Hello,

We run inspection rounds at gas and chemical plants and want to take people out of the hazardous areas. Please design a flameproof wheeled inspection robot with a camera mast. It carries a lidar, a zoom camera, a thermal camera, gas detectors and microphones. We plan 60 a year.

The areas are zone 1, gas group IIC, T6. Enclosures follow IEC 60079-1 and must hold 7 bar. The robot is hosed down (IP66) and works from -20 to 40 °C. Floors are paved, with door sills taken at 0.3 m/s, ramps of 15° and hoses that need 70 mm of clearance.

It must pass doors 900 mm wide and pipes at 1.5 m, be no longer than 1.3 m, turn round in a 1.5 m aisle, and draw up sideways to a panel. Our lifting gear takes 320 kg. We need 1 m/s, and 8 hours at an average of 300 W from 48 V. The front must stand a push of 2,200 N.

The cameras' axis should lie at least 1 m up. They look all round, straight up and straight down, with 0.5 kg to spare in the head.

Our contactless docks are already installed: 650 W pads centred 307 mm above the floor. Their camera homes on two lit bars, 89 mm long and 19 mm apart, one above the other.

A failed wheel drive must be swapped on site without opening a flameproof enclosure.

Material and bought parts should stay under €60,000 a robot, and one-off tooling under €25,000 altogether. We have an ordinary machine-building shop with welding, machining, sheet metal, printing and painting. Our suppliers cast, forge, mould, extrude, stamp, spin, cut gears, grind and plate.

Regards,
Head of robotics, inspection services

**Design reasoning**

## From the plant floor to loads

I design for 245 kg, which is 601 N a wheel. A rigid frame on an uneven floor can stand on two diagonal wheels, so legs and steering get 1,200 N. A 15° ramp asks 245 × 9.81 × sin 15° = 622 N. If the downhill pair does three quarters of that, each wheel needs 622 × 0.75 / 2 × 0.141 m = 33 N m. The energy is 8 h × 300 W = 2.4 kWh.

## Three choices that set the layout

| Question | Option | At the brief's limits | Result |
|---|---|---|---|
| Turning in 1.5 m, moving sideways | Skid steering | Scrubbing round asks up to 0.8 × 2,403 × 333/249 = 2.6 kN, or 91 N m a wheel; no sideways travel | out |
| | Mecanum wheels | Sideways travel, but small rollers meet sills and grit | out |
| | Four wheels, all driven and steered ±90° | Turns within a 1.25 m circle | chosen |
| Flameproof room | The whole 700 × 936 body | 7 bar lifts its top with 459 kN | out |
| | A box inside a light shell | 0.7 × 500 × 350 = 123 kN | chosen |
| Motor housings | Castings | Pressure dies use up the tooling money; sand castings still need every seat, thread and flame gap machined | out |
| | Turned from bar | No tooling; 300 like steering and pan housings a year | chosen |

Wheelbase is 666 mm and track 498 mm. The robot is 720 mm wide over its signal lights. Tyres swinging through a turn reach 785 mm, still inside a 900 mm door.

## A wheel module that comes out closed

Each module holds a steering unit, an arm over the tyre, an upright leg, a drive motor in a can and a gearbox in the wheel. The steering axis passes through the tyre's middle, so traction does not turn the wheel.

The Ø282 tyre leaves 141 - 60 = 81 mm under the leg's round foot. The leg is 20 mm aluminium plate. Sideways grip and wheel load bend it with 0.8 × 1,200 × 0.298 + 1,200 × 0.057 = 354 N m. Beside the cable groove about 3,870 mm³ of section modulus is left, so the stress is 92 MPa. The screw and dowel holes at the arm leave about 1,700 mm³, and sliding outward bends it there with 0.8 × 1,200 × 0.310 - 1,200 × 0.057 = 229 N m, or 135 MPa against a yield near 240. The leg's two M8 screws sit 12 mm above the arm's lower edge, so sliding inward pulls each with (0.8 × 1,200 × 0.298 + 1,200 × 0.047) / 0.012 / 2 = 14 kN. Their class, preload and aluminium threads have to be worked out before release.

At peak torque the floor pushes with 110 / 0.141 = 780 N. That is 271 N m about the lower steering bearing. I take it as a couple over 70 mm: about 3.9 kN at the reducer's crossed rollers and 4.7 kN at an NA4912 needle bearing rated 114 kN static. Sliding sideways at 960 N asks 23% more of both. The crossed rollers' rating is not shown yet; the reducer's maker must confirm it for 4.8 kN. Both needle rings are pressed in 0.06 mm tight, because their aluminium seats grow and shrink more than they do.

| Axis | Needs | Gets |
|---|---|---|
| Drive | 33 N m, 1 m/s | 1.25 × 35 × 0.92 = 40 N m; 2,400 rpm / 35 gives 1 m/s; the brake holds 2 × 35 = 70 N m before friction helps |
| Steer | 0.8 × 1,200 × 0.03 m = 29 N m on the spot | 40 N m rated through a 100:1 strain-wave reducer |
| Pan | about 12 kg at 152 mm, up to 30°/s in 0.2 s: 0.7 N m plus seal drag | 10 N m, in a fifth steering unit |
| Tilt | lamp 1.9, wiper pod 1.3, spare load 0.5: 3.7 N m at most | 3.5 × 48/32 = 5.2 N m; the worm holds without current |
| Wiper | a thin rubber lip on glass | 0.25 N m |

## The box that holds 7 bar

The battery (430 × 290 × 118 mm) sets the box's plan. The walls are 10 mm steel. The floor is the 8 mm base plate with six 12 × 30 ribs, 90 mm apart. One rib with its strip of floor sees 63 N/mm × 350² / 8 = 965 N m, which is 227 MPa in S355 even with its ends only resting.

The lid is 19.5 mm aluminium, 17.2 mm at the seal groove. Taken as that thin all over, it sees about 0.45 × 0.7 × 396² / 17.2² = 167 MPa in the middle. Thirty-six M10 screws hold it. With prying I estimate 38 kN in the worst one, still to be tested, against a proof load of 48 kN in class 10.9.

The lid joint is flat, 34 mm wide outside the seal, because a flat face can simply be ground and faced. Group IIC asks for a spigot here, so this is a shortfall. Its fit has to be worked out: from -20 to 40 °C an aluminium lid grows 500 × 11 × 10⁻⁶ × 60 = 0.33 mm more than the steel flange, which is more than the gap may be, so the lid's metal must be chosen with it.

The electronics sit on an aluminium tray over the battery. Two steel ledges lead its heat into the walls. Gussets on the base plate carry the wheel moments into the box.

## Mast, bumper and dock

The camera axis lies 1,162 mm up. Two stainless barrels hang on one hollow shaft across a Ø128 column, so one motor tilts both. A slip ring lets the head pan all round.

The bumper is Ø30 × 4 tube with 289 mm between the middles of its inner cheeks. At 2,200 N in the middle it sees 2,200 × 289 / 4 / 1,884 = 84 MPa even if it only rests on them. The tips of its swept-back ends set its size: pushed there, Ø22 × 3 would see 2,200 × 143 / 753 = 418 MPa at the outer cheek and stay bent. The driver's holes to the upper bracket screws pierce the tube where it bends most, and leave about 1,290 mm³. The tip lies 171 mm from the bracket's middle, so the tube sees at most 2,200 × 171 / 1,290 = 292 MPa against a yield of 355. The near bracket then takes 2,200 × 513 / 342 = 3,300 N, 61 mm above the base plate. Its stay is 8 mm thick and sees 3,300 × 61 / 939 = 214 MPa, where 6 mm would see 381. The charging receiver sits at 307 mm behind an acetal face, since metal would shield the field. The face and the docking block must be ordered in static-dissipative grades.

## Materials and processes for 60 a year

| Pieces | Material | Process, and what it asks |
|---|---|---|
| Base plate, box, gussets, posts | S355 | laser, bend, weld; lid flange ground and tapped after welding |
| Shell, doors, decks, hatch | aluminium 5052-H32 | laser, some bent; outlines of end shells and skirts broken before bending; those of doors, decks and the hatch's frame too, as hands lift them off; the openings in the front deck and the hatch's frame still need it, as hands get at them once the hatch is off; the hatch's other edges end in its welds |
| Cans, unit housings, motor lids, rims, hubs | aluminium 6061-T6 | turned from bar, bores and seats concentric |
| Legs, steering arms | aluminium 6061-T6 | milled from plate |
| Plinth walls | aluminium 6063-T6 | one extrusion, mitred |
| Rotor shafts | 42CrMo4 | turned, bearing seats ground |
| Column, barrels, lamp | stainless 304 | turned, welded, polished |
| Tilt pinion, tilt gear | C45, phosphor bronze | turned and hobbed |
| Tyres | natural rubber | moulded; tread ring in four segments |
| Hub caps; docking block | acetal; ABS | turned; milled |

## Bought parts and cables

Motors, reducers, brakes, bearings, ring encoders, battery, drives, computer, cameras and lidar are bought. Two cables a wheel, 6.5 and 5 mm, run up a covered groove in the leg and into the hollow steering shaft. Their sheaths end in a potted bushing, and loose cores above it take the ±90° twist. Everything enters the box through flameproof glands or sockets. Most lights and sensors end in two terminal chambers.

## Assembly and the swap on site

Weld and paint the frame. Build and close the four modules on the bench, then lift them through keyholes in the base plate. Fit battery, tray and lid, then receiver, shell, decks and mast. To swap a wheel drive, switch the battery off, lift the robot on to stands, take off the panels round the module, pull two plugs, take the module's weight on a jack, undo eight screws and lower the closed module. The front deck lifts off over the box while the mast stays.

## Check against the brief

- **Zone 1, IIC:** missed at the box's flat lid joint. It needs a spigot before the robot enters IIC areas.
- **7 bar, T6, IP66, -20 to 40 °C:** to be tested.
- **Instruments:** met, the model carries the lidar, both cameras, two four-gas detectors and two leak microphones.
- **Doors:** met, 720 mm straight and 785 mm at worst while steering, against 900 mm.
- **Length:** met, 1,132 mm of 1,300 mm.
- **Height:** met, 1,232 mm level and at most 1,316 mm while the cameras tilt, under pipes at 1,500 mm.
- **1.5 m aisle, sideways travel:** met, 1.25 m circle and ±90° steering.
- **Clearance:** met, 81 mm where hoses need 70 mm.
- **Mass:** met at 245 kg with the present battery. My rougher tally by assembly reaches 282 kg, which leaves 320 - 282 = 38 kg for the larger battery and box, so the first robot must be weighed. At 320 kg the leg would see 135 × 320 / 245 = 176 MPa, and steering on the spot would ask 38 N m of the 40 rated, with 82 at peak.
- **Speed:** met, 1 m/s.
- **15° ramp:** met at 245 kg, 33 N m of 40. At the heavier tally it is 38, and rolling drag takes it to about the continuous rating. Each 10 kg of larger battery and box adds 33 × 10 / 245 = 1.3 N m and takes it past that, so long ramps are to be tested with them in.
- **Sills at 0.3 m/s:** to be tested. The wheels are unsprung, which suits paved floors only. The buyer must give the sills' height, so that the shock on the leg's screws and the steering bearings can be worked out first.
- **8 h at 300 W:** met only with a new, warm battery, since 48 V × 50 Ah is just the 2.4 kWh needed. Missed in the cold and as the battery ages. It needs a larger battery, sized for cold and aged cells and heated for charging below 0 °C. The box is full, so it must grow too, and its 7 bar sums be done again.
- **Front push of 2,200 N:** met by calculation over the whole bumper. The worst place is the tip of a swept-back end, with 292 MPa in the tube at its driver holes and 214 MPa in a bracket's stay, against a yield of 355.
- **Camera height, view and spare load:** met for 1,162 mm against 1,000 mm, full pan, straight up and 0.5 kg. Missed straight down: the cameras tilt to -90°, but there they see the robot's own deck instead of the floor. Is a slanting view of the floor beside the robot enough? If not, the head must hang out past the body and still pass the doors.
- **Dock:** height met at 307 mm, bars met at 89 mm long and 19 mm apart; power across the gap to be tested. The bumper reaches about 70 mm further forward than the receiver, so the pad must stand out below it. The docks are installed, so the buyer must measure them; if their pads stand out less, the receiver must come forward, but stay behind the bumper's contact strip.
- **Closed wheel swap:** met as to the enclosures, none is opened; reach to the screws under the rear deck to be tested.
- **Cost and tooling:** not costed. Five like steering and pan units, nine like lids and bearing shields, and bar instead of castings serve them. The tyre mould and the plinth's extrusion die are the main tools. Parts and tools must be priced against €60,000 a robot and €25,000 altogether before release.

## Open points

The changes named above are not yet in the model that follows.

- **Hold up its release:** lid spigot, battery and box, the leg screws' preload, the steering rollers' rating, the costing, broken edges of the openings in front deck and hatch frame, the receiver's place until the docks are measured, and the head until the buyer has answered on the view straight down.

design.py (build123d, millimetres) builds the pieces and their assembly, and ends with product, the parts list, where each made piece names the folder of its shop programs. Part 1 of 5:

FILE: design.py
"""Flameproof inspection robot: four wheels that drive and steer, a lidar, and a pan and tilt camera mast."""

import math

from build123d import *


# Running gear
TRACK, WHEELBASE = 498, 666
TYRE_D, TYRE_W, RIM_D, RIM_W = 282, 72, 240, 66
TREAD_BLOCKS, TREAD_DEPTH, TREAD_GROOVE = 32, 4, 8
AXLE_Z = TYRE_D / 2
RIM_WEB = (10, 16)  # faces of the wheel's web, outward from the tyre's middle
RIM_BORE, RIM_POCKET = 228, (194, 226, 25)  # a ring pocket lightens the rim from behind: its diameters and floor
HUB_D, HUB_PILOT, HUB_BACK = 116, 66, -4
WHEEL_PCD, COVER_D, COVER_T, CAP_D, CAP_SEAT = 97, 124, 17, 38, 30
CAP_FINGERS, CAP_SLIT, CAP_SKIRT = 8, (2, 10), 11
LEG_OUT, LEG_T, LEG_R, LEG_HALF, LEG_WAIST = -47, 20, 60, 38, 109
LEG_BORE, CAN_PCD, CABLE_WAY_W, CABLE_WAY_DEEP, CABLE_WAY_CORNER, CABLE_HOLE = 72, 86, 18, 16, 4, (37.5, 48.5)
WHEEL_CABLES = [(6.5, -5.2, -3), (5, 5.2, 3.5)]  # power and encoder: diameter, and how far off the middle in the leg and in the cable tube
CAN_WAY_R, CAN_WAY_D, DUCT_W, DUCT_T, DUCT_LOW, DUCT_TIP, DUCT_SCREW_H, DUCT_SCREW_Y = 41.7, 8.5, 34, 2, 60, 14, (75, 135), 13
LEG_EARTH = (146, 158)  # earthing screws in the leg's edges, above the axle
ARM_Z, ARM_T, ARM_SCREW_Y, ARM_DOWEL_Y, ARM_DOWEL_D, ARM_BORE = 298, 24, 28, 15.5, 8, 20
CAN_D, CAN_L, CAN_GLANDS, CAN_PAD, CAN_PAD_Z = 100, 119, (61, 96), (24, 53), (48, 109)

# Motor room, alike in the drive cans and in the steering and pan housings, where it begins CAN_RISE and UNIT_RISE from the mounting face
# Flame paths are to IEC 60079-1, group IIC: 12.5 long at least round rooms to 500 cm3 and 25 round larger ones; threads engage 8 mm and five turns.
# A flameproof wall keeps 3 mm under each blind screw hole.
CAN_RISE, UNIT_RISE, SHAFT_GAP, SPIGOT_GAP = 8, 67, 0.2, 0.1
STATOR_D, ROTOR_BORE, LEAD_PCD, LEAD_TURN = 70, 40, 60, 20
DRIVE_STACK, STEER_STACK = (16, 34), (22, 32)
SHIELD_Z, SHIELD_T, SHIELD_PCD, READER_PCD, PILLAR_PCD, PILLAR_L = 42, 10, 79, 48, 68, 50
BRAKE_D, BRAKE_L, BRAKE_PCD, BRAKE_SPACER, END_FLOAT = 76, 37, 66, 5, 0.3
BRAKE_Z = SHIELD_Z + SHIELD_T + BRAKE_SPACER
NOTCH, NOTCH_W = (26, 51), 26  # the shield's cable notch, from the axis
CAN_THREAD, FINE, LID_T, LID_L, RELIEF = 90, 1.5, 6, 12, 3
GLAND_THREAD, SERVICE_THREAD, GLAND_L, GLAND_OUT, SPOT_FACE = 20, 16, 8, 37, (26, 1.7)
SOCKET_OUT, PLUG_OUT, PLUG_NUT = 22, 32, 10
CAN_SPIGOT, FLAME_BORE, FRONT_BEARING_Z = -7, 15, 1
SHAFT_END, SHAFT_TAIL, DRIVE_KEY_Z, BRAKE_KEY_Z = -40, BRAKE_Z + BRAKE_L, -28, BRAKE_Z + 12
GEARBOX_RATIO, GEARBOX_PCD, GEARBOX_OUT, GEARBOX_OUT_D, GEARBOX_OUT_PCD = 35, 109, 45, 63, 50

# Steering and pan unit; the reducer's, the encoder's and the cable entries' heights are in the motor room, the others from the mounting face
UNIT_D, UNIT_FLANGE_D, UNIT_FLANGE_T, UNIT_PCD, UNIT_ENTRY_Z, UNIT_KEYHOLE = 110, 144, 11, 128, (66, 95), (80, 30)
UNIT_L, UNIT_WAISTS = UNIT_RISE + CAN_L, [(104, 12, 64), (84, 64, 97)]
WAVE_RATIO, WAVE_SEAT, WAVE_OUT, WAVE_IN, WAVE_TURN = 100, -18, -37, 13.5, 22.5
WAVE_BODY, WAVE_PCD, WAVE_OUT_PCD, WAVE_IN_PCD = 74, 84, 46, 27.5
OUTPUT_D, OUTPUT_Z, OUTPUT_PCD, OUTPUT_BORE = 86, 20, 75, 27.5
SEAL_CAP_D, SEAL_CAP_BORE, SEAL_CAP_Z, SEAL_CAP_TOP, SEAL_CAP_PCD, CAP_RING_Z = 120, 96, -53, 19.5, 108, -8
STOP_TURN, STOP_BAND = 35, (132, 18)
KINGPIN, KINGPIN_Z, FLAME_D, FLAME_Z = (60, 85, 25), -45, 64, (-19, 7)  # needle bearing NA4912, and the flame gap above it
KINGPIN_FIT = 0.06  # both its rings are pressed this tight, since aluminium grows and shrinks more than they do; its C4 play allows for that
SPINDLE_D, SPINDLE_Z, SPINDLE_FLANGE_T, SPINDLE_PCD, PILOT = KINGPIN[0], -61, 7, 46, 3
TUBE_D, TUBE_BORE, TUBE_TOP, TUBE_GLUED, ENCODER_H = 17, 14, 66, 30, 6

# Shell
WIDTH, LENGTH, CORNER_R, SKIN = 700, 936, 50, 2
SKIRT_Z, DECK_Z, DECK_T = 300, 668, 5
EDGE_BREAK = 0.2  # shells, skirts and hoods are brushed round their outline before they are bent; so are doors, decks and the hatch's frame, which stay flat
DECK_SEAM_Y = 155  # between hatch and plinth: the front deck comes off over the battery while the mast stays
EAVES_Z = DECK_Z - DECK_T
SEAM_Y, SEAM_GAP, SEAM_SCREW_Y, SEAM_SCREW_Z = 345, 0.6, 7, (319, 414, 518, 645)
NOTCH_Z, FRONT_NOTCH_X, SIDE_NOTCH_Y = 378, 199, (169, 125)
DOOR_Y, DOOR_X, DOOR_Z, DOOR_H, LEAN, SILL_Z = 281, 348, 389, 274, 6, 395
DOOR_SCREW_Y, DOOR_SCREW_H = (-268, -140, 0, 140, 268), (18, 136, 251)
PULL_Y, PULL_H, PULL_SIZE, PULL_BODY, PULL_PITCH = 165, 185, (69, 36), (46, 26), 58
SIGNAL_Y, SIGNAL_Z, SIGNAL_PITCH, SIDE_SONAR_Z = 316, 574, 90, 414
FRONT_X, SONAR_Z, LAMP_Z, PANEL_THREAD = 171, 571, 508, 20
SPEAKER_Z, SPEAKER_D, SPEAKER_BODY, SPEAKER_PCD = 524, 107, 80, 95
STRIP_Z, STRIP_SIZE, STRIP_PITCH = 636, (174, 15), 140
HATCH_Y, HATCH_FRAME, HATCH_TOP, HATCH_RISE, HATCH_PULL_X = -94, (492, 494), (386, 360), 27, 152
AERIAL_X, AERIAL_Y, AERIAL_H, AERIAL_PCD, BUTTON_X, BUTTON_Y = 246, 381, 260, 53, 315, 383

# Frame and flameproof box
BASE_Z, BASE_T, BASE_Y = 380, 8, 458
FLOOR_Z = BASE_Z + BASE_T
POST_W, POST_T, POST_Z, POST_SCREW_X, SIDE_FRAME_T, LEDGE_SCREW = 28, 4, 308, 322, 3, (299, 200)
BASE_X = WIDTH / 2 - SKIN - POST_T
STAY_SIZE, STAY_T, STAY_SCREW_X, STAY_SCREW_Z, STAY_TIE, REAR_STAY_X = (88, 85), 8, 13, (400, 449), (36, 448), 92
GUSSET_X, GUSSET_END_Y, GUSSET_H, GUSSET_T, GUSSET_TOE, GUSSET_SNIPE = 161, 400, 55, 5, 6, 10
CROSS_Y, CROSS_Z, CROSS_D, CROSS_WALL, HANGER_X, HANGER_T = 280, 298, 60, 2, 148, 4
BOX_X, BOX_Y, BOX_HALF, BOX_H, BOX_T, BOX_R = 260, -58, 185, 221, 10, 16
BOX_RIM, BOX_FLANGE_T, BOX_LID_T, BOX_SCREW_PITCH, BOX_GLAND_Z = 26, 14.5, 19.5, 50, 583
CORD, CORD_GROOVE, CORD_OUT, CORD_R = 3, (4, 2.3), -10, 20  # the lid's seal, inside the flame path
BOX_ENTRIES = (-150, -90, -54, -18, 18, 54, 90, 150)
BOX_SOCKETS = {"lidar": (150, -1), "pan": (150, 1), "head": (-150, 1)}  # entries with a plug: x, and the front (-1) or rear wall
HANDLE_X, HANDLE, HANDLE_SCREW = 170, (56, 130), (21, 58)
RIB_X, RIBS, RIB_SIZE, BATTERY_SCREW_Y = 225, 6, (12, 2 * (BOX_HALF - BOX_T), 30), 130
BATTERY, BATTERY_EAR, BATTERY_HANDLE_X, TRAY_SIZE, TRAY_T, TRAY_LEDGE = (430, 290, 118), 3, 160, (480, 330), 6, (440, 25, 8)
TRAY_Z = FLOOR_Z + RIB_SIZE[2] + BATTERY[2] + 5
TRAY_SCREW_X, TRAY_SCREW_Y = (-200, -100, 0, 100, 200), 158
POWER_BOARD, POWER_BOARD_AT, ENCODER_BOARD_D, HEAD_BOARD, BOARD_T, BOARD_INSET = (170, 100), (0, 15), 77, (70, 50), 1.6, 4.5
POWER_PLUGS = {"minus": (48, -40), "plus": (66, -36), "contactors": (66, -19), "bus": (66, 3), "precharge": (38, -17), "converter": (-64, -21), "charger": (-64, -35),
               "brake contacts": (22, -43), "release": (32, -43), **{f"brake {k + 1}": (10 * k - 38, -43) for k in range(4)},
               **{name: (24 * k - 60, 39) for k, name in enumerate(("drive 1", "drive 3", "drive 5", "chopper", "drive 4", "drive 2"))}}
HEAD_PLUGS = {"slip ring": (-30, 0), "tilt motor": (-4, -20), "encoder": (16, -20), "left barrel": (30, 7), "right barrel": (30, -7)}
ENCODER_PLUG, ENCODER_NOTCH, PLUG_H = (0, -20), (26, 12), 6
MAST_PILLAR_D, MAST_PILLAR_X, MAST_PILLAR_Y, FLOOR_WINDOW = 25, 117, 45, (180, 280, 285)
CHAMBER_AT, RECEIVER_WAY = ((0, -292), (0, 390)), (-135, -262)
REAR_DROP_AT, REAR_DROP_TURN, REAR_DROP_WAY, TAB_T, RELEASE_Z = (150, 440, 322), 20, 419, 4, 470
GAS_X, GAS_BOX_Y, GAS_HEAD_Y, GAS_PITCH = 313, -58, 71, 40

# Cased electrical units on the tray: length, width, height, and where they stand
CASES = {"Servo drive": ((110, 70, 34), [(-170, -115), (170, -115), (-170, 115), (170, 115), (-32, 110)]),
         "Computer": ((160, 110, 50), [(0, -95)]), "Converter": ((110, 60, 30), [(-170, -38)]), "IO module": ((110, 60, 30), [(-170, 38)]),
         "Safety controller": ((100, 45, 45), [(170, -54)]), "Contactor": ((44, 50, 58), [(135, -2), (205, -2)]),
         "Brake chopper": ((110, 50, 30), [(170, 52)]), "Inertial unit": ((36, 40, 22), [(69, 125)])}
SOCKETS = {"Servo drive": ("CAN in", "first motor", "supply", "second motor", "torque off", "CAN out"),
           "Computer": ("supply", "CAN", "head", "audio", "radio", "lidar", "inertial unit"),
           "Converter": ("input", "IO module", "head", "lidar", "safety controller", "computer"),
           "IO module": ("supply", "CAN in", "front", "rear", "CAN out"),
           "Safety controller": ("supply", "brakes", "head motors", "inputs", "contactors", "torque off", "CAN"),
           "Contactor": ("in", "coil", "out"), "Brake chopper": ("bus",), "Inertial unit": ("CAN",)}
SOCKET, SOCKET_DEEP = 10, 7
CHAMBER_WAYS, CHAMBER_MAINS = [(24 * k - 84, y) for y in (28, 4) for k in range(8)], [(-90, -22), (90, -22)]  # glands M12 and M20
EAR, EAR_T, CHAMBER, RADIO, BATTERY_WAY = 12, 3, (240, 80, 60), (110, 62, 34), (68, 85)

# Bumper, charging receiver, rear unit
BUMPER_D, BUMPER_WALL, BUMPER_Y, BUMPER_Z = 30, 4, -548, 449
BUMPER_HALF, BUMPER_R, BUMPER_SWEEP, BUMPER_END = 255, 66, 35, 60
BRACKET_W, BRACKET_T, BRACKET_Z, DROP_AT, DROP_SCREWS = 56, 3, (385, 459), (59, 408), (26, 42)
DROP_SENSOR, DRIVER_HOLE, CONTACT_STRIP = (49, 26, 50), 7, (500, 2.5, 48)  # the strip's length, thickness and the arc that it covers
DISC_D, DISC_T, DISC_Y, DISC_Z, DISC_PCD = 250, 8, -456, 307, 234
DRUM_D, DRUM_WALL, DRUM_L, DRUM_BACK_T, DRUM_SCREW, DRUM_GLAND, CHARGER = 220, 5, 84, 10, 55, 44, (110, 50, 40)
DRUM_BACK_Y = DISC_Y + 2 * DISC_T + DRUM_L + DRUM_BACK_T
BLOCK_BASE, BLOCK, BLOCK_SCREW, BLOCK_TIE, BAR, BAR_Y = (141, 78, 6), (112, 52, 38), (63, 32), (50, 20), (89, 13, 6), 9.5
REAR_W, REAR_Z, REAR_DEPTH, REAR_T, REAR_COVER, REAR_PILLAR, REAR_PILLAR_L = 240, (242, 506), 90, 4, (230, 224, 26), (98, 95), 90
REAR_MID, REAR_CABLE_Z = sum(REAR_Z) / 2, 474

# Lidar, heights above the deck
LIDAR_Y, PEDESTAL_D, PEDESTAL_BORE, PEDESTAL_H, PEDESTAL_FOOT, PEDESTAL_PCD, LIDAR_PLATE_PCD = -394, 64, 54, 73, 7, 86, 110
LIDAR_RING_D, LIDAR_PLATE_T, LIDAR_RING_H, LIDAR_RING_PCD = 144, 9, 27, 126
LIDAR_BORE, LIDAR_BOSS, LIDAR_PCD, LIDAR_TIE_PCD, LIDAR_TIE_L, LIDAR_TIE_SUNK, LIDAR_GROOVE = 73, 4, 64, 81, 110, 5, (97, 2.8, 1.5)
LIDAR_RING_TURNS = [a + b for a in (45, 135, 225, 315) for b in (-8, 8)]
FLUTE_TURNS, FLUTE_W, FLUTE_R, FLUTE_Z = [a + 5 * k for a in (90, 270) for k in range(-4, 5)], 3, 65, 7
WINDOW_D, WINDOW_H, WINDOW_SEAT, LIDAR_CAP_D, LIDAR_CAP_T, LIDAR_TOP, DRAIN_R = 96, 69, 12, 254, 6, 229, 90

# Plinth and mast
PLINTH, PLINTH_Y, PLINTH_TOP, PLINTH_LID_T, FOLDS, FOLD_DEPTH = (286, 216), 264, 854, 8, 8, 8
PLINTH_H = PLINTH_TOP - PLINTH_LID_T - DECK_Z
PLINTH_SCREW_X, PLINTH_FLANGE_T, PLINTH_FLANGES = 128, 6, (33, 20)
MAST_Y, COLLAR_D, COLLAR_H, COLLAR_FOOT_D, COLLAR_FOOT_H, COLLAR_PCD = 246, 154, 90, 180, 20, 164
COLLAR_DRAIN_D, COLLAR_DRAIN_R = 10, 73
COLUMN_D, COLUMN_Z, COLUMN_H, COLUMN_THREAD, COLUMN_BORE, LEDGE = 128, 955, 270, 120, 100, (146, 245)
COLUMN_SCREW_Z, COLUMN_SCREW_TURNS, BREATHER_Z, BREATHER_BOSS, BREATHER_HOLE = 8, (90, 210, 330), 65, (20, 5.5), 16
FOOT_PILOT, FOOT_SPIGOT, FOOT_BORE = 7, 45, 92
TILT_Z, TRUNNION_D, TRUNNION_X, TRUNNION_L, TRUNNION_THREAD, TILT_BEARING_X = 1162, 42, 60, 38, 24, 81
TILT_SHAFT_X, TILT_BORE, TILT_FLAT, TILT_WINDOW_X, HUB_SET_X, HUB_RING_X, GEAR_SET_X = 121, 10.8, 0.8, -33, 115, 107, 18
MODULE, PINION_TEETH, GEAR_TEETH, GEAR_X, GEAR_W, BACKLASH = 1.25, 32, 48, 5, 8, 0.08
TILT_STOP, TILT_PIN_D, TILT_PIN_R, TILT_BUSH = 95, 6, 22, (19, 9, 25)
GEAR_HUB, PINION_HUB, TILT_WINDOW, CIRCLIP_GROOVE, RING_GROOVE = (30, 10), (18, 6), (24, 8), (16.2, 1.1), (14.7, 2)
GEAR_CENTRES = MODULE * (PINION_TEETH + GEAR_TEETH) / 2
CRADLE_X, CRADLE_T, CRADLE_SCREW, HEAD_BOARD_Z = -6, 3, (-19, 51), -132
WORM_SCREWS = [(x, y) for x in (-35, 13) for y in (-15, 15)]
BARREL_X, BARREL_D, BARREL_L, BARREL_THREAD, BARREL_HUB_D = 152, 105, 222, 98, 32
HOOD_W, HOOD_T, HOOD_R, HOOD_GAP, HOOD_POST_Y = 134, 1, 30, 15, 80
HOOD_POST_D, HOOD_POST_SUNK, HOOD_PIN = 12, 0.4, (8, 13)
CAMERA_RAIL, CAMERA_SCREW_Y, RAIL_SET_Z = (20, 190, 15), (-62, -32), 11
CAMERA_RAIL_Z = math.sqrt(((BARREL_THREAD - FINE) / 2) ** 2 - (CAMERA_RAIL[0] / 2) ** 2) - CAMERA_RAIL[2]
FACE_D, GLASS_D, GUARD_R, GUARD_SLOT, GUARD_WALL = 104.6, 72, 14, (11, 6), 3
POD_Y, LAMP_DROP, LAMP_D, LAMP_L, LAMP_THREAD, LAMP_GLASS_D, STEM_D, STEM_SPIGOT = -46, 116, 92, 54, 84, 58, 22, 16
LAMP_FLOOR, LED_H = 10.5, 38
WIPER_DROP, WIPER_POD_L, WIPER_POD_HALF = 71, 100, 28
WIPER_WEB, WIPER_PCD, WIPER_THREAD, WIPER_BORE, WIPER_GLAND_L, WIPER_END_D, WIPER_SET_Z = (-26, -22), 17, 24, 8.02, 17, 6, -20
WIPER_ELBOW, WIPER_TIP, WIPER_W, WIPER_T, WIPER_GAP = (33, 14), (51, 88), 8, 6, 3.5
WIPER_SWEEP, WIPER_PIN_R, WIPER_TRACK, BLADE, BLADE_SLOT, BLADE_PRESS = 65, 15, (3.2, 2.8), (70, 0.8), (1, 2), 0.4

# ISO metric threads: pitch, tap drill, clearance hole, socket head, counterbore, key
METRIC = {2.5: (0.45, 2.05, 2.9, 4.5, 5, 2), 3: (0.5, 2.5, 3.4, 5.5, 6.5, 2.5), 4: (0.7, 3.3, 4.5, 7, 8, 3), 5: (0.8, 4.2, 5.5, 8.5, 10, 4),
          6: (1, 5, 6.6, 10, 11, 5), 8: (1.25, 6.8, 9, 13, 14, 6), 10: (1.5, 8.5, 11, 16, 18, 8)}
SEAT_FIT = 0.015  # a bearing's outer ring is pressed in this tight
BEARINGS = {"6000": (10, 26, 8), "6002": (15, 32, 9), "6803": (17, 26, 5), "6903": (17, 30, 7)}
UP, DOWN = (Align.CENTER, Align.CENTER, Align.MIN), (Align.CENTER, Align.CENTER, Align.MAX)
X, Y, Z = Vector(1, 0, 0), Vector(0, 1, 0), Vector(0, 0, 1)
FLIP = Rot(180, 0, 0)


# ---------------------------------------------------------------- sketches and features

def frame(origin, z_dir, x_dir=None):
    return Plane(origin, x_dir=x_dir, z_dir=z_dir).location


def polar(r, turn):
    return r * math.cos(math.radians(turn)), r * math.sin(math.radians(turn))


def circle_of(pcd, turns, z=0, start=0, below=False):
    """Places on a bolt circle, each looking out of the face; turns is a count or a list of angles."""
    turns = [start + 360 * k / turns for k in range(turns)] if isinstance(turns, int) else turns
    return spots([polar(pcd / 2, a) for a in turns], z, below)


def spots(points, z=0, below=False):
    return [Pos(x, y, z) * (FLIP if below else Pos()) for x, y in points]


def corners(x, y, cx=0, cy=0):
    return [(cx + i * x, cy + j * y) for i in (-1, 1) for j in (-1, 1)]


def radial(r, turn, z):
    return frame((*polar(r, turn), z), (*polar(1, turn), 0), Z)


def lifted(places, by):
    return [at * Pos(0, 0, by) for at in places]


def outline(points, plane=Plane.XY):
    """A closed sketch. A third number breaks that corner: a chamfer, or a radius if it is negative."""
    with BuildSketch() as sketch:
        Polygon(*[p[:2] for p in points], align=None)
        for x, y, size in (p for p in points if len(p) == 3):
            corner = sketch.vertices().sort_by_distance((x, y, 0))[0]
            chamfer(corner, size) if size > 0 else fillet(corner, -size)
    return plane * sketch.sketch


def section(*points):
    """Half section of a turned piece, as (diameter, height) corners."""
    return outline([(p[0] / 2, *p[1:]) for p in points], Plane.XZ)


def strip(points, t, r, plane=Plane.XY):
    """Section of a bent sheet: one face runs through the points, the thickness lies to their left."""
    line = [Vector(*p) for p in points]
    left = [Z.cross((b - a).normalized()) for a, b in zip(line, line[1:])]
    other = [p + (m + n) * (t / (1 + m.dot(n))) for p, m, n in zip(line, [left[0], *left], [*left, left[-1]])]
    inward = [m.cross(n).Z > 0 for m, n in zip(left, left[1:])]
    near = [points[0], *[(p.X, p.Y, -r - t * k) for p, k in zip(line[1:], inward)], points[-1]]
    far = [(other[0].X, other[0].Y), *[(p.X, p.Y, -r - t * (not k)) for p, k in zip(other[1:], inward)], (other[-1].X, other[-1].Y)]
    return outline(near + far[::-1], plane)


def pad(w, h, r=0, at=Pos()):
    """A rectangle with round corners, or a slot where the radius is half its height."""
    with BuildSketch() as sketch:
        SlotOverall(w, h) if 2 * r == h else RectangleRounded(w, h, r) if r else Rectangle(w, h)
    return at * sketch.sketch


def hexagon(flats, z=0):
    with BuildSketch() as sketch:
        RegularPolygon(flats / 2, 6, major_radius=False)
    return Pos(0, 0, z) * sketch.sketch


def break_outline(sheet, t, size):
    """Breaks the cut outline of a sheet on both its faces. With a size of 0 the sheet stays as the laser leaves it."""
    if size:
        faces = sheet.faces()
        in_holes = [edge for face in faces for wire in face.inner_wires() for edge in wire.edges()]

        def square(edge):
            normals = [face.normal_at(edge @ 0.5) for face in faces if edge in face.edges()]
            return normals[0].get_angle(normals[-1]) > 45

        chamfer([edge for edge in sheet.edges() if edge not in in_holes and abs(edge.length - t) > 0.01 and square(edge)], size)


HOLES = []  # the hole table of the pieces drawn so far: place, kind, diameter, depth


def hole(places, d, depth, kind=None):
    HOLES.extend((at, kind, d, depth) for at in places if kind)
    with Locations(*places):
        Cylinder(d / 2, depth, align=DOWN, mode=Mode.SUBTRACT)


def drill(places, d, depth):
    hole(places, d, depth, "drill")


def counterbore(places, d, depth):
    hole(places, d, depth, "counterbore")


def ream(places, d, depth, blind=True):
    hole(places, d, depth, "ream")
    if blind:
        hole(places, round(d, 1) - 0.2, depth + 1.5)


def tap(places, m, depth, blind=True):
    hole(places, m, depth, "tap")
    if blind:
        hole(places, METRIC[m][1], depth + 3 * METRIC[m][0])


def clear(places, m, depth, sunk=0):
    """Clearance holes for screws, counterbored where sunk is given."""
    drill(places, METRIC[m][2], depth)
    if sunk:
        counterbore(places, METRIC[m][4], sunk)


def countersink(places, m, depth):
    """For ISO 10642 heads."""
    HOLES.extend((at, "countersink", 2.24 * m, depth) for at in places)
    clear(places, m, depth)
    with Locations(*places):
        Cone(m / 2, 1.12 * m, 0.62 * m, align=DOWN, mode=Mode.SUBTRACT)


def ring_groove(d, z, floor, wide):
    """Corners of a groove that begins at z on a diameter d."""
    return [(d, z), (floor, z), (floor, z + wide), (d, z + wide)]


def mouth(thread, z, way):
    """Corners of a flameproof female thread with a sealing land, from inside out to its end face at z."""
    return [(thread - FINE, z - way * (LID_L + 1)), (thread, z - way * (LID_L + 1)), (thread, z - way * RELIEF),
            (thread + 0.2, z - way * RELIEF), (thread + 0.2, z, 0.4)]


def plug(thread, d):
    """Corners of a screwed lid, from the end of its thread over the O-ring groove to its outer face."""
    return [(thread, -LID_L, 1), (thread, -RELIEF), (thread - 3, -RELIEF), (thread - 3, 0), (d, 0), (d, LID_T, 0.8)]


# ---------------------------------------------------------------- wheel and drive

WHEEL_SCREWS = circle_of(WHEEL_PCD, 6)
HUB_SCREWS = circle_of(GEARBOX_OUT_PCD, 6, start=30)
GEARBOX_SCREWS = circle_of(GEARBOX_PCD, 8, start=22.5)
CAN_SCREWS = circle_of(CAN_PCD, 6, start=30)
SHIELD_SCREWS = circle_of(SHIELD_PCD, 3, start=60)
READER_SCREWS = circle_of(READER_PCD, 3, start=60)
BRAKE_SCREWS = circle_of(BRAKE_PCD, 3, start=45)
SHIELD_PILLARS = circle_of(PILLAR_PCD, 2, start=90)
ARM_H = ARM_Z + ARM_T / 2 - AXLE_Z
LEG_SCREWS = spots([(ARM_H, s * ARM_SCREW_Y) for s in (-1, 1)], -LEG_T, below=True)
LEG_DOWELS = spots([(ARM_H, s * ARM_DOWEL_Y) for s in (-1, 1)])
LEG_EARTH_SCREWS = [frame((h, s * LEG_HALF, -LEG_T / 2), s * Y) for h in LEG_EARTH for s in (-1, 1)]
DUCT_SCREWS = spots([(h, s * DUCT_SCREW_Y) for h in DUCT_SCREW_H for s in (-1, 1)])
CAN_ENTRIES = [radial(CAN_PAD[1], 90, z) for z in CAN_GLANDS]
CAN_WAYS = [(CAN_WAY_R, y) for _, y, _ in WHEEL_CABLES]


def make_tyre():
    """Solid antistatic tyre, bonded on its rim: two siped ribs in the middle, zigzag blocks on the shoulders."""
    half, floor, rib = TYRE_W / 2, TYRE_D - 2 * TREAD_DEPTH, TREAD_GROOVE
    ribs = [p for z, w in ((-rib, 1.5), (0, 1), (rib, 1.5)) for p in ((TYRE_D, z - w), (floor + 2, z - w + 0.5), (floor + 2, z + w - 0.5), (TYRE_D, z + w))]
    zigzag = [(rib, 0), (18, 0), (25, 6), (31, 1), (half + 2, 3)]
    with BuildPart() as tyre:
        revolve(section((RIM_D, -RIM_W / 2), (RIM_D + 16, -half), (TYRE_D - 3, -half, -7), (TYRE_D, -20), *ribs,
                        (TYRE_D, 20), (TYRE_D - 3, half, -7), (RIM_D + 16, half), (RIM_D, RIM_W / 2)), Axis.Z)
        for side in (-1, 1):
            edge = lambda w: [(y - 3 - w, side * z) for z, y in zigzag] + [(y - 3 + w, side * z) for z, y in zigzag[::-1]]
            with BuildPart(mode=Mode.PRIVATE) as groove:
                loft([outline(edge(0.7), Plane.YZ.offset(floor / 2)), outline(edge(3.2), Plane.YZ.offset(floor / 2 + 5))])
            with PolarLocations(0, TREAD_BLOCKS, 180 / TREAD_BLOCKS + 1.5 * side):
                add(groove.part, mode=Mode.SUBTRACT)
        sipe = [(TYRE_D / 2 - 2, -0.3), (TYRE_D / 2 + 1, -1.5), (TYRE_D / 2 + 1, 1.5), (TYRE_D / 2 - 2, 0.3)]
        extrude([Rot(0, 0, 360 * k / TREAD_BLOCKS) * outline(sipe).face() for k in range(TREAD_BLOCKS)], rib, both=True, mode=Mode.SUBTRACT)
    return tyre.part


def make_rim():
    half, (back, front), (inner, outer, floor) = RIM_W / 2, RIM_WEB, RIM_POCKET
    with BuildPart() as rim:
        revolve(section((HUB_PILOT, back, 0.5), (RIM_BORE, back), (RIM_BORE, -half, 1), (RIM_D - 0.1, -half, 1), (RIM_D - 0.1, half, 1), (214, half),
                        (210, half - 2), (190, half - 2, -4), (174, front, -8), (HUB_PILOT, front)), Axis.Z)
        revolve(section((inner, back), (outer, back), (outer, floor), (inner, floor)), Axis.Z, mode=Mode.SUBTRACT)
        clear(lifted(WHEEL_SCREWS, front), 6, front - back)
    return rim.part


def make_hub():
    """Centres on the gearbox's output flange and carries the rim"""
    seat, (back, front) = LEG_OUT + GEARBOX_OUT, RIM_WEB
    with BuildPart() as hub:
        revolve(section((30, seat), (GEARBOX_OUT_D, seat), (GEARBOX_OUT_D, HUB_BACK, 0.4), (HUB_D, HUB_BACK, 1), (HUB_D, back, 1),
                        (HUB_PILOT - 0.06, back), (HUB_PILOT - 0.06, front - 0.5, 0.8), (30, front - 0.5)), Axis.Z)
        clear(lifted(HUB_SCREWS, front), 6, front - seat, sunk=7)
        tap(lifted(WHEEL_SCREWS, back), 6, back - HUB_BACK, blind=False)
    return hub.part


def make_hub_cover():
    with BuildPart() as cover:
        revolve(section((78, 0), (COVER_D, 0, 0.5), (COVER_D, COVER_T, 1.5), (CAP_SEAT, COVER_T, 0.5), (CAP_SEAT, 9), (78, 9)), Axis.Z)
        clear(lifted(WHEEL_SCREWS, COVER_T), 6, COVER_T, sunk=7)
    return cover.part


def make_hub_cap():
    """Its skirt is slit into fingers that snap behind the cover's wall; it is pushed out from behind once the cover is off."""
    skirt, barb, (wide, deep) = CAP_SEAT - 0.1, CAP_SEAT + 0.8, CAP_SLIT
    with BuildPart() as cap:
        revolve(section((0, 0), (skirt - 2.5, 0), (skirt - 2.5, -CAP_SKIRT), (skirt - 0.7, -CAP_SKIRT), (barb, -8.6), (barb, -8.1), (skirt, -8.1), (skirt, 0),
                        (CAP_D, 0), (CAP_D, 3, -2), (0, 3)), Axis.Z)
        extrude([pad(8, wide, at=Rot(0, 0, 360 * k / CAP_FINGERS) * Pos(skirt / 2, 0, -CAP_SKIRT)).face() for k in range(CAP_FINGERS)], deep, mode=Mode.SUBTRACT)
    return cap.part


def cable_way(start, end, z=0):
    """A length of the groove for the wheel's two cables, along x."""
    return pad(end - start, CABLE_WAY_W, CABLE_WAY_CORNER, Pos((start + end) / 2, 0, z))


def make_leg():
    """Upright plate: x rises from the axle, z = 0 faces the tyre."""
    top = ARM_Z + ARM_T - AXLE_Z
    with BuildPart() as leg:
        with BuildSketch():
            with BuildLine():
                Polyline((0, -LEG_R), (20, -LEG_R), (LEG_WAIST, -LEG_HALF), (top, -LEG_HALF), (top, LEG_HALF), (LEG_WAIST, LEG_HALF), (20, LEG_R), (0, LEG_R))
                ThreePointArc((0, LEG_R), (-LEG_R, 0), (0, -LEG_R))
            make_face()
        extrude(amount=-LEG_T)
        hole([Pos()], LEG_BORE, LEG_T)
        clear(CAN_SCREWS, 5, LEG_T, sunk=6)
        tap(GEARBOX_SCREWS, 5, 13)
        clear(LEG_SCREWS, 8, LEG_T, sunk=9)
        ream(LEG_DOWELS, ARM_DOWEL_D + 0.02, LEG_T, blind=False)
        tap(LEG_EARTH_SCREWS, 4, 8)
        # the cables lie in a groove behind the tyre, under the gearbox's flange, the cable cover and the arm
        extrude(cable_way(CABLE_HOLE[0], ARM_H + CABLE_WAY_CORNER + 2), -CABLE_WAY_DEEP, mode=Mode.SUBTRACT)
        extrude(cable_way(*CABLE_HOLE), -LEG_T, mode=Mode.SUBTRACT)
        tap(DUCT_SCREWS, 3, 5)
    return leg.part


def make_cable_cover():
    """Shuts the cables' groove in the leg and under the arm"""
    with BuildPart() as cover:
        extrude(strip([(DUCT_LOW, 0), (ARM_Z - AXLE_Z, 0), (ARM_Z - AXLE_Z, DUCT_TIP - LEG_OUT)], DUCT_T, DUCT_T, Plane.XZ), DUCT_W / 2, both=True)
        clear(lifted(DUCT_SCREWS, DUCT_T), 3, DUCT_T)
    return cover.part


def motor_room(stack, rise, top):
    """Corners of the bore from the lid's mouth down to the stator's shoulder."""
    ledge, shoulder = rise + SHIELD_Z, rise + stack[0]
    return [*mouth(CAN_THREAD, top, 1)[::-1], (CAN_THREAD - FINE, ledge), (STATOR_D + 0.05, ledge, 0.5), (STATOR_D + 0.05, shoulder), (STATOR_D - 2, shoulder)]


def make_motor_can():
    """The shaft leaves by a reamed flame gap 15 long, outside the bearing. A pad gives the two stopped glands their full thread.
    An O-ring on the step of the spigot keeps the gearbox's grease in."""
    _, d, width = BEARINGS["6002"]
    seat, shoulder, (wide, high) = d - SEAT_FIT, CAN_RISE + FRONT_BEARING_Z, CAN_PAD
    with BuildPart() as can:
        revolve(section((FLAME_BORE, CAN_SPIGOT), (64, CAN_SPIGOT), (64, -6), (LEG_BORE - 0.05, -6, 0.5), (LEG_BORE - 0.05, 0), (CAN_D, 0, 0.5), (CAN_D, CAN_L, 0.5),
                        *motor_room(DRIVE_STACK, CAN_RISE, CAN_L), (STATOR_D - 2, shoulder + width), (seat, shoulder + width, 0.5), (seat, shoulder), (29, shoulder),
                        (29, CAN_RISE), (FLAME_BORE, CAN_RISE)), Axis.Z)
        with BuildSketch(Plane.XY.offset(CAN_PAD_Z[0])):
            Circle(CAN_D / 2)
            add(outline([(-wide, 0), (wide, 0), (wide, high - 10), (wide / 2, high), (-wide / 2, high), (-wide, high - 10)]))
            Circle(CAN_D / 2 - 1, mode=Mode.SUBTRACT)
        extrude(amount=CAN_PAD_Z[1] - CAN_PAD_Z[0])
        tap([FLIP * at for at in CAN_SCREWS], 5, 13)
        tap(lifted(SHIELD_SCREWS, CAN_RISE + SHIELD_Z), 3, 8)
        counterbore(spots(CAN_WAYS, below=True), CAN_WAY_D, CAN_RISE + SHIELD_Z + SHIELD_T + 4)
        tap(CAN_ENTRIES, SERVICE_THREAD, 11, blind=False)
        drill([radial(CAN_D / 2, turn, 4) for turn in (90, 270)], 3, 3)  # for a hook spanner, against the lid's torque
    return can.part


def screwed_lid(thread, d):
    """Closed lid with a flameproof thread and two holes for a pin spanner."""
    with BuildPart() as lid:
        revolve(section((0, 0), (thread - 12, 0), (thread - 12, -LID_L), *plug(thread, d), (0, LID_T)), Axis.Z)
        drill(circle_of(thread - 22, 2, LID_T), 4.2, 2.5)
    return lid.part


def make_motor_lid():
    return screwed_lid(CAN_THREAD, CAN_D)


def make_bearing_shield():
    """Rear bearing seat of every motor; carries the brake or the encoder"""
    seat, deep = BEARINGS["6000"][1] - SEAT_FIT, BEARINGS["6000"][2] + END_FLOAT
    d = CAN_THREAD - FINE - 0.12
    with BuildPart() as shield:
        revolve(section((seat, 0, 0.5), (d, 0, 0.8), (d, SHIELD_T, 0.5), (23, SHIELD_T), (23, deep), (seat, deep)), Axis.Z)
        clear(lifted(SHIELD_SCREWS, SHIELD_T), 3, SHIELD_T)
        tap(lifted(READER_SCREWS + SHIELD_PILLARS, SHIELD_T), 3, SHIELD_T, blind=False)
        tap(lifted(BRAKE_SCREWS, SHIELD_T), 4, SHIELD_T, blind=False)
        extrude(pad(NOTCH[1] - NOTCH[0], NOTCH_W, 5, Pos(sum(NOTCH) / 2, 0)), SHIELD_T, mode=Mode.SUBTRACT)
    return shield.part


DRIVE_KEYWAYS = [(DRIVE_KEY_Z, 14, 5, 16, 3), (BRAKE_KEY_Z, 10, 3, 12, 1.8)]  # DIN 6885: place, shaft, width, length, depth
JOURNALS = [(15, FRONT_BEARING_Z - 0.5, FRONT_BEARING_Z + 9), (10, SHIELD_Z, SHIELD_Z + 9)]  # ground to k5: diameter, from, to


def make_rotor_shaft():
    """Turns the gearbox's sun and the brake's disc by a key each"""
    low, high = DRIVE_STACK[0] - 2, DRIVE_STACK[1] + 2
    (front, a, b), (rear, c, d) = JOURNALS
    land, mouth_z = FLAME_BORE - SHAFT_GAP, CAN_SPIGOT - CAN_RISE
    with BuildPart() as shaft:
        revolve(section((0, SHAFT_END), (13.98, SHAFT_END, 0.8), (13.98, mouth_z - 1), (land, mouth_z - 0.5), (land, a - 0.3), (front, a), (front, b), (19, b), (19, b + 1.5),
                        (44, b + 1.5, 0.5), (44, low),
                        (ROTOR_BORE - 0.04, low), (ROTOR_BORE - 0.04, high, 0.8), (13, high), (13, c), (rear, c), (rear, d),
                        (rear - 0.02, d + 0.2), (rear - 0.02, SHAFT_TAIL, 0.4), (0, SHAFT_TAIL)), Axis.Z)
        for z, d, w, length, deep in DRIVE_KEYWAYS:
            extrude(pad(length, w, w / 2, radial(d / 2 - deep, 0, z)), deep + 1, mode=Mode.SUBTRACT)
    return shaft.part


# ---------------------------------------------------------------- steering and pan unit

UNIT_SCREWS = circle_of(UNIT_PCD, [a + b for a in (45, 135, 225, 315) for b in (-15, 15)])  # in pairs, clear of the sockets and of what hangs over
UNIT_ENTRIES = [radial(UNIT_D / 2 - SPOT_FACE[1], 180, UNIT_RISE + z) for z in UNIT_ENTRY_Z]
WAVE_SCREWS = circle_of(WAVE_PCD, 12, WAVE_SEAT, WAVE_TURN, below=True)
WAVE_OUT_SCREWS = circle_of(WAVE_OUT_PCD, 8, OUTPUT_Z, WAVE_TURN, below=True)
OUTPUT_SCREWS = circle_of(OUTPUT_PCD, 6, OUTPUT_Z, below=True)
SPINDLE_TURNS = range(-135, 180, 45)  # none where the cables leave, which also clocks the arm
WAVE_IN_SCREWS = circle_of(WAVE_IN_PCD, 6, WAVE_IN, WAVE_TURN)
SEAL_CAP_SCREWS = circle_of(SEAL_CAP_PCD, 6, SEAL_CAP_Z, below=True)
STOP_PINS = circle_of(SEAL_CAP_PCD, (-STOP_TURN, STOP_TURN), SEAL_CAP_Z, below=True)


def make_unit_housing():
    """Only its sockets stand out, so that the closed module passes up through a keyhole in the base plate."""
    seat, ((thin, low, middle), (waist, _, high)) = UNIT_RISE + WAVE_SEAT, UNIT_WAISTS
    with BuildPart() as housing:
        revolve(section((WAVE_BODY, seat, 0.5), (SEAL_CAP_BORE, seat), (SEAL_CAP_BORE, -UNIT_FLANGE_T, 0.8), (UNIT_FLANGE_D, -UNIT_FLANGE_T, 1), (UNIT_FLANGE_D, 0, 1),
                        (UNIT_D, 0), (UNIT_D, low, 1), (thin, low), (thin, middle), (waist, middle), (waist, high), (UNIT_D, high), (UNIT_D, UNIT_L, 0.5),
                        *motor_room(STEER_STACK, UNIT_RISE, UNIT_L), (STATOR_D - 2, UNIT_RISE + 9), (WAVE_BODY, UNIT_RISE + 9)), Axis.Z)
        tap(UNIT_SCREWS, 6, UNIT_FLANGE_T, blind=False)
        tap(circle_of(SEAL_CAP_PCD, 6, -UNIT_FLANGE_T, below=True), 4, 7.5)
        tap([Pos(0, 0, UNIT_RISE) * at for at in WAVE_SCREWS], 3, 9)
        tap(lifted(SHIELD_SCREWS, UNIT_RISE + SHIELD_Z), 3, 8)
        counterbore(lifted(UNIT_ENTRIES, 3), SPOT_FACE[0], 3)
        tap(UNIT_ENTRIES, GLAND_THREAD, 11, blind=False)
    return housing.part


def make_seal_cap():
    """Shuts the unit's output end. From inside out: a flame gap 26 long round the spindle, the kingpin bearing, a lip seal.
    Its spigot runs 25 past the O-ring, and a band backs the stop pins."""
    top, spigot, seat, shoulder = -UNIT_FLANGE_T, SEAL_CAP_BORE - SPIGOT_GAP, KINGPIN[1] - KINGPIN_FIT, KINGPIN_Z + KINGPIN[2]
    (band, high), (low, floor) = STOP_BAND, FLAME_Z
    with BuildPart() as cap:
        revolve(section((seat, SEAL_CAP_Z, 0.8), (band, SEAL_CAP_Z, 1), (band, SEAL_CAP_Z + high, 1), (SEAL_CAP_D, SEAL_CAP_Z + high), (SEAL_CAP_D, top, 0.5), (spigot, top),
                        *ring_groove(spigot, CAP_RING_Z - 1.4, SEAL_CAP_BORE - 3.2, 2.8), (spigot, SEAL_CAP_TOP, 0.8), (OUTPUT_D + 2, SEAL_CAP_TOP), (OUTPUT_D + 2, floor),
                        (FLAME_D + SHAFT_GAP, floor, 0.5), (FLAME_D + SHAFT_GAP, low), (78, low), (78, shoulder), (seat, shoulder)), Axis.Z)
        clear(SEAL_CAP_SCREWS, 4, top - SEAL_CAP_Z, sunk=8)
        ream(STOP_PINS, 7.98, 16)
    return cap.part


def make_output_flange():
    """Joins the spindle to the reducer inside the flameproof room, so that no screw hole leads out."""
    face = UNIT_RISE + WAVE_OUT
    with BuildPart() as flange:
        revolve(section((OUTPUT_BORE, OUTPUT_Z, 0.5), (OUTPUT_D, OUTPUT_Z, 0.5), (OUTPUT_D, face, 0.5), (30.95, face), (30.95, face + 0.8), (OUTPUT_BORE, face + 0.8)), Axis.Z)
        clear(WAVE_OUT_SCREWS, 4, face - OUTPUT_Z, sunk=5)
        tap(OUTPUT_SCREWS, 5, face - OUTPUT_Z, blind=False)
    return flange.part


def make_spindle():
    """The kingpin. It runs in the needle bearing and, 70 above, in the reducer's crossed rollers."""
    d, shoulder, under, pilot = SPINDLE_D + KINGPIN_FIT, KINGPIN_Z + KINGPIN[2], OUTPUT_Z - SPINDLE_FLANGE_T, OUTPUT_BORE - 0.05
    with BuildPart() as spindle:
        revolve(section((TUBE_D + 0.04, SPINDLE_Z, 0.5), (SPINDLE_D, SPINDLE_Z, 1), (SPINDLE_D, KINGPIN_Z - 1), (d, KINGPIN_Z), (d, shoulder),
                        (FLAME_D, shoulder, 0.4), (FLAME_D, under), (OUTPUT_D, under, 0.5), (OUTPUT_D, OUTPUT_Z, 0.5),
                        (pilot, OUTPUT_Z), (pilot, OUTPUT_Z + PILOT, 0.5), (20, OUTPUT_Z + PILOT), (20, SPINDLE_Z + TUBE_GLUED), (TUBE_D + 0.04, SPINDLE_Z + TUBE_GLUED)), Axis.Z)
        clear(circle_of(OUTPUT_PCD, 6, OUTPUT_Z), 5, SPINDLE_FLANGE_T)
        tap(circle_of(SPINDLE_PCD, SPINDLE_TURNS, SPINDLE_Z, below=True), 6, 18)
    return spindle.part


def make_cable_tube():
    """Shields the cables from the spinning input shaft, and brings the output's angle up to the encoder."""
    with BuildPart() as tube:
        revolve(section((TUBE_BORE, SPINDLE_Z), (TUBE_D, SPINDLE_Z, 0.5), (TUBE_D, UNIT_RISE + TUBE_TOP, 0.5), (TUBE_BORE, UNIT_RISE + TUBE_TOP)), Axis.Z)
    return tube.part


def make_rotor_sleeve():
    low, high = STEER_STACK[0] - 2, STEER_STACK[1] + 2
    with BuildPart() as sleeve:
        revolve(section((34.02, WAVE_IN - 3, 0.4), (44, WAVE_IN - 3, 0.5), (44, low), (ROTOR_BORE - 0.04, low), (ROTOR_BORE - 0.04, high, 0.8), (34.5, high),
                        (34.5, WAVE_IN + 4), (21, WAVE_IN + 4), (21, WAVE_IN), (34.02, WAVE_IN)), Axis.Z)
        clear(lifted(WAVE_IN_SCREWS, 4), 3, 4)
    return sleeve.part


def make_steering_arm():
    """Reaches from the spindle over the tyre to the leg."""
    side = lambda y: [frame((LEG_OUT, s * y, ARM_T / 2), -X) for s in (-1, 1)]
    with BuildPart() as arm:
        with BuildSketch():
            with BuildLine():
                Polyline((0, LEG_HALF), (LEG_OUT, LEG_HALF), (LEG_OUT, -LEG_HALF), (0, -LEG_HALF))
                ThreePointArc((0, -LEG_HALF), (LEG_HALF, 0), (0, LEG_HALF))
            make_face()
        extrude(amount=ARM_T)
        hole([Pos(0, 0, ARM_T)], SPINDLE_D + 0.05, PILOT)
        drill([Pos(0, 0, ARM_T)], ARM_BORE, ARM_T)
        clear(circle_of(SPINDLE_PCD, SPINDLE_TURNS, below=True), 6, ARM_T, sunk=7)
        extrude(cable_way(LEG_OUT - 10, 0), CABLE_WAY_DEEP, mode=Mode.SUBTRACT)
        tap(side(ARM_SCREW_Y), 8, 17)
        ream(side(ARM_DOWEL_Y), ARM_DOWEL_D - 0.02, 12)
    return arm.part


# ---------------------------------------------------------------- frame and flameproof box

CORNERS = {"front left": (-1, -1), "front right": (1, -1), "rear left": (-1, 1), "rear right": (1, 1)}
SIDES = [Rot(0, 0, 0), Rot(0, 0, 180)]
DOOR = Pos(DOOR_X, 0, DOOR_Z) * Rot(0, -LEAN, 0) * frame((0, 0, 0), X, Y)  # x along the side, y up its slope, z outward
DOOR_SCREWS = [DOOR * Pos(y, h) for y in DOOR_SCREW_Y for h in DOOR_SCREW_H if h != DOOR_SCREW_H[1] or abs(y) == DOOR_SCREW_Y[-1]]
BOX_SCREW_X, BOX_SCREW_Y = BOX_X + BOX_RIM / 2, BOX_HALF + BOX_RIM / 2
BOX_SCREWS = ([(k * BOX_SCREW_PITCH, s * BOX_SCREW_Y) for k in range(-5, 6) for s in (-1, 1)]
              + [(s * BOX_SCREW_X, k * BOX_SCREW_PITCH) for k in range(-3, 4) for s in (-1, 1)])
HANDLES = spots([(-HANDLE_X, 0), (HANDLE_X, 0)], BOX_LID_T)
HANDLE_SCREWS = spots(corners(*HANDLE_SCREW))
TRAY_SCREWS = [(x, s * TRAY_SCREW_Y) for x in TRAY_SCREW_X for s in (-1, 1)]
GAS_SCREWS = [(GAS_X, y + s * GAS_PITCH / 2) for y in (GAS_BOX_Y, GAS_HEAD_Y) for s in (-1, 1)]
MAST_PILLARS = corners(MAST_PILLAR_X, MAST_PILLAR_Y, 0, PLINTH_Y)
FLOOR_WAYS = ([RECEIVER_WAY] + [(s * GAS_X, s * y) for s in (-1, 1) for y in (GAS_BOX_Y, GAS_HEAD_Y)]
              + [(s * REAR_DROP_AT[0], REAR_DROP_WAY) for s in (-1, 1)])
REAR_DROP = Pos(0, *REAR_DROP_AT[1:]) * Rot(180 + REAR_DROP_TURN, 0, 0)


def ears(size, x=0, y=0):
    return [(x + s * (size[0] + EAR) / 2, y) for s in (-1, 1)]


def make_base_plate():
    """Carries the four wheel modules, and is the floor of the flameproof box."""
    flank = [(BASE_X, -BASE_Y, -45), (BASE_X, -DOOR_Y + 6), (DOOR_X - 1, -DOOR_Y + 10), (DOOR_X - 1, DOOR_Y - 10), (BASE_X, DOOR_Y - 6), (BASE_X, BASE_Y, -45)]
    bay = [(-112, -BASE_Y), (-112, DRUM_BACK_Y + STAY_T, -4), (112, DRUM_BACK_Y + STAY_T, -4), (112, -BASE_Y)]
    with BuildPart() as plate:
        extrude(outline(flank + [(-p[0], -p[1], *p[2:]) for p in flank] + bay), BASE_T)
        for x, y in corners(TRACK / 2, WHEELBASE / 2):
            drill([Pos(x, y, BASE_T)], UNIT_D + 0.6, BASE_T)
            extrude(pad(*UNIT_KEYHOLE, 4, Pos(x - math.copysign(UNIT_KEYHOLE[0] / 2, x), y)), BASE_T, mode=Mode.SUBTRACT)
            clear([Pos(x, y, BASE_T) * at for at in UNIT_SCREWS], 6, BASE_T)
        extrude(pad(*FLOOR_WINDOW[:2], 20, Pos(0, FLOOR_WINDOW[2])), BASE_T, mode=Mode.SUBTRACT)  # a hand reaches the mast's plugs through it
        clear([side * at for side in SIDES for at in spots(GAS_SCREWS, BASE_T)], 6, BASE_T)
        drill(spots(FLOOR_WAYS, BASE_T), 18, BASE_T)
        clear(spots(MAST_PILLARS, BASE_T), 6, BASE_T)
        tap(spots([p for at in CHAMBER_AT for p in ears(CHAMBER, *at)], BASE_T), 4, BASE_T, blind=False)
    return plate.part


def make_box_wall():
    """Walls, lid and ribbed floor hold 7 bar from inside."""
    with BuildPart() as wall:
        extrude(strip([(-BOX_X, 0), (-BOX_X, -BOX_HALF), (BOX_X, -BOX_HALF), (BOX_X, 0)], BOX_T, BOX_R), BOX_H)
        tap([frame((x, -BOX_HALF, BOX_GLAND_Z - FLOOR_Z), -Y) for x in BOX_ENTRIES], GLAND_THREAD, BOX_T, blind=False)
    return wall.part


def make_box_flange():
    """Ground flat and tapped after welding, and left bare. Gas group IIC asks for a spigot where this box has a flat flame path"""
    with BuildPart() as flange:
        extrude(pad(2 * (BOX_X + BOX_RIM), 2 * (BOX_HALF + BOX_RIM), 24), BOX_FLANGE_T)
        extrude(pad(2 * (BOX_X - BOX_T - 6), 2 * (BOX_HALF - BOX_T - 6), 12), BOX_FLANGE_T, mode=Mode.SUBTRACT)
        tap(spots(BOX_SCREWS, BOX_FLANGE_T), 10, BOX_FLANGE_T, blind=False)
    return flange.part

def cord_line(out=0):
    """The line of the lid's seal, or one beside it."""
    return pad(2 * (BOX_X + CORD_OUT + out), 2 * (BOX_HALF + CORD_OUT + out), CORD_R + out)


def make_box_lid():
    """Faced flat. At 7 bar a screw in the middle of a long side takes 38 kN at most, against a proof load of 48."""
    with BuildPart() as lid:
        extrude(pad(2 * (BOX_X + BOX_RIM), 2 * (BOX_HALF + BOX_RIM), 24), BOX_LID_T)
        extrude(cord_line(CORD_GROOVE[0] / 2) - cord_line(-CORD_GROOVE[0] / 2), CORD_GROOVE[1], mode=Mode.SUBTRACT)
        clear(spots(BOX_SCREWS, BOX_LID_T), 10, BOX_LID_T)
        tap(spots([(s * BOX_SCREW_X, s * BOX_SCREW_Y) for s in (-1, 1)], BOX_LID_T), 10, BOX_LID_T, blind=False)  # two of its screws jack it off here
        tap([at * screw for at in HANDLES for screw in HANDLE_SCREWS], 4, 8.5)
    return lid.part


def make_floor_rib():
    """Stiffens the box's floor and carries the battery, which is screwed to the outer two."""
    with BuildPart() as rib:
        Box(*RIB_SIZE, align=UP)
        tap(spots([(0, -BATTERY_SCREW_Y), (0, BATTERY_SCREW_Y)], RIB_SIZE[2]), 6, 15)
    return rib.part


def gusset(way):
    """Runs on the base plate from the box's front (-1) or rear wall (1) past a wheel module, and leads the leg's moment into the box.
    y = 0 is the wall, whose seam passes through the cut corner."""
    length = GUSSET_END_Y - way * BOX_Y - BOX_HALF
    edge = [(0, 0, GUSSET_SNIPE), (length, 0), (length, GUSSET_TOE), (length + GUSSET_TOE - GUSSET_H, GUSSET_H), (0, GUSSET_H)]
    with BuildPart() as plate:
        extrude(outline(edge, Plane.YZ), GUSSET_T / 2, both=True)
    return plate.part


def make_front_gusset():
    return gusset(-1)


def make_rear_gusset():
    return gusset(1)


def make_tray_ledge():
    """Welded along a long wall, into which it leads the tray's heat; z = 0 is its top, y = 0 the wall."""
    with BuildPart() as ledge:
        Box(*TRAY_LEDGE, align=(Align.CENTER, Align.MIN, Align.MAX))
        tap(spots([(x, BOX_HALF - BOX_T - TRAY_SCREW_Y) for x in TRAY_SCREW_X]), 5, TRAY_LEDGE[2], blind=False)
    return ledge.part


def board_holes(size, x=0, y=0):
    return corners(size[0] / 2 - BOARD_INSET, size[1] / 2 - BOARD_INSET, x, y)


def power_board_holes(x=0, y=0):
    """Two more in the long edges back the plugs."""
    return board_holes(POWER_BOARD, x, y) + [(x, y + s * (POWER_BOARD[1] / 2 - BOARD_INSET)) for s in (-1, 1)]


def make_tray():
    """Lies on its two ledges in thermal paste: 85 W warm it 14 K over the box's walls."""
    with BuildPart() as tray:
        extrude(pad(*TRAY_SIZE, 10), TRAY_T)
        clear(spots(TRAY_SCREWS, TRAY_T), 5, TRAY_T)
        tap(spots([p for size, places in CASES.values() for at in places for p in ears(size, *at)], TRAY_T), 4, TRAY_T, blind=False)
        tap(spots(power_board_holes(*POWER_BOARD_AT), TRAY_T), 3, TRAY_T, blind=False)
        drill([Pos(*BATTERY_WAY, TRAY_T)], 22, TRAY_T)
    return tray.part


def make_corner_post():
    """Backs the seam between two panels, and carries the deck on its tab."""
    face = WIDTH / 2 - SKIN
    with BuildPart() as post:
        extrude(strip([(face, POST_Z), (face, EAVES_Z), (POST_SCREW_X - 12, EAVES_Z)], POST_T, 1.5 * POST_T, Plane.XZ), POST_W / 2, both=True)
        tap([frame((face, s * SEAM_SCREW_Y, z), X) for s in (-1, 1) for z in SEAM_SCREW_Z], 4, POST_T, blind=False)
        tap([Pos(POST_SCREW_X, 0, EAVES_Z)], 4, POST_T, blind=False)
    return post.part


def make_side_frame():
    """Leaning frame behind a side door, with a ledge for the deck."""
    foot = (DOOR * Pos(0, -0.3, -SKIN)).position
    top = foot.X - (EAVES_Z - foot.Z) * math.tan(math.radians(LEAN))
    with BuildPart() as side:
        extrude(strip([(foot.X, foot.Z), (top, EAVES_Z), (LEDGE_SCREW[0] - 9, EAVES_Z)], SIDE_FRAME_T, 4, Plane.XZ), DOOR_Y - 3, both=True)
        for s in (-1, 1):
            extrude(pad(240, 202, 20, DOOR * Pos(s * 134, DOOR_SCREW_H[1] - 2)), -10, mode=Mode.SUBTRACT)
        tap(lifted(DOOR_SCREWS, -SKIN), 4, SIDE_FRAME_T, blind=False)
        tap(spots([(LEDGE_SCREW[0], k * LEDGE_SCREW[1]) for k in (-1, 0, 1)], EAVES_Z), 4, SIDE_FRAME_T, blind=False)
    return side.part


STAY_SCREWS = [(s * STAY_SCREW_X, z) for s in (-1, 1) for z in STAY_SCREW_Z]
STAY_TIES = [(s * STAY_TIE[0], STAY_TIE[1]) for s in (-1, 1)]


def make_stay():
    """Takes the screws of a bumper bracket or of the rear unit; y is the height above the floor."""
    with BuildPart() as stay:
        extrude(pad(*STAY_SIZE, 3, Pos(0, BASE_Z + STAY_SIZE[1] / 2)), -STAY_T)
        tap(spots(STAY_SCREWS), 6, STAY_T, blind=False)
        tap(spots(STAY_TIES), 4, STAY_T, blind=False)
        drill([Pos(0, sum(STAY_SCREW_Z) / 2)], 12, STAY_T)
    return stay.part


def make_hanger():
    with BuildPart() as hanger:
        extrude(outline([(-38, BASE_Z - CROSS_Z), (-38, -40, -30), (38, -40, -30), (38, BASE_Z - CROSS_Z)]), HANGER_T)
        drill([Pos(0, 0, HANGER_T)], 20, HANGER_T)
    return hanger.part


def make_cross_tube():
    with BuildPart() as tube:
        Cylinder(CROSS_D / 2, 2 * HANGER_X)
        Cylinder(CROSS_D / 2 - CROSS_WALL, 2 * HANGER_X, mode=Mode.SUBTRACT)
    return tube.part


def make_receiver_bracket():
    with BuildPart() as bracket:
        extrude(pad(150, 170, 12, Pos(0, 12)), -STAY_T)
        clear(spots(corners(DRUM_SCREW, DRUM_SCREW)), 6, STAY_T)
        drill([Pos(0, DRUM_GLAND)], 40, STAY_T)
    return bracket.part
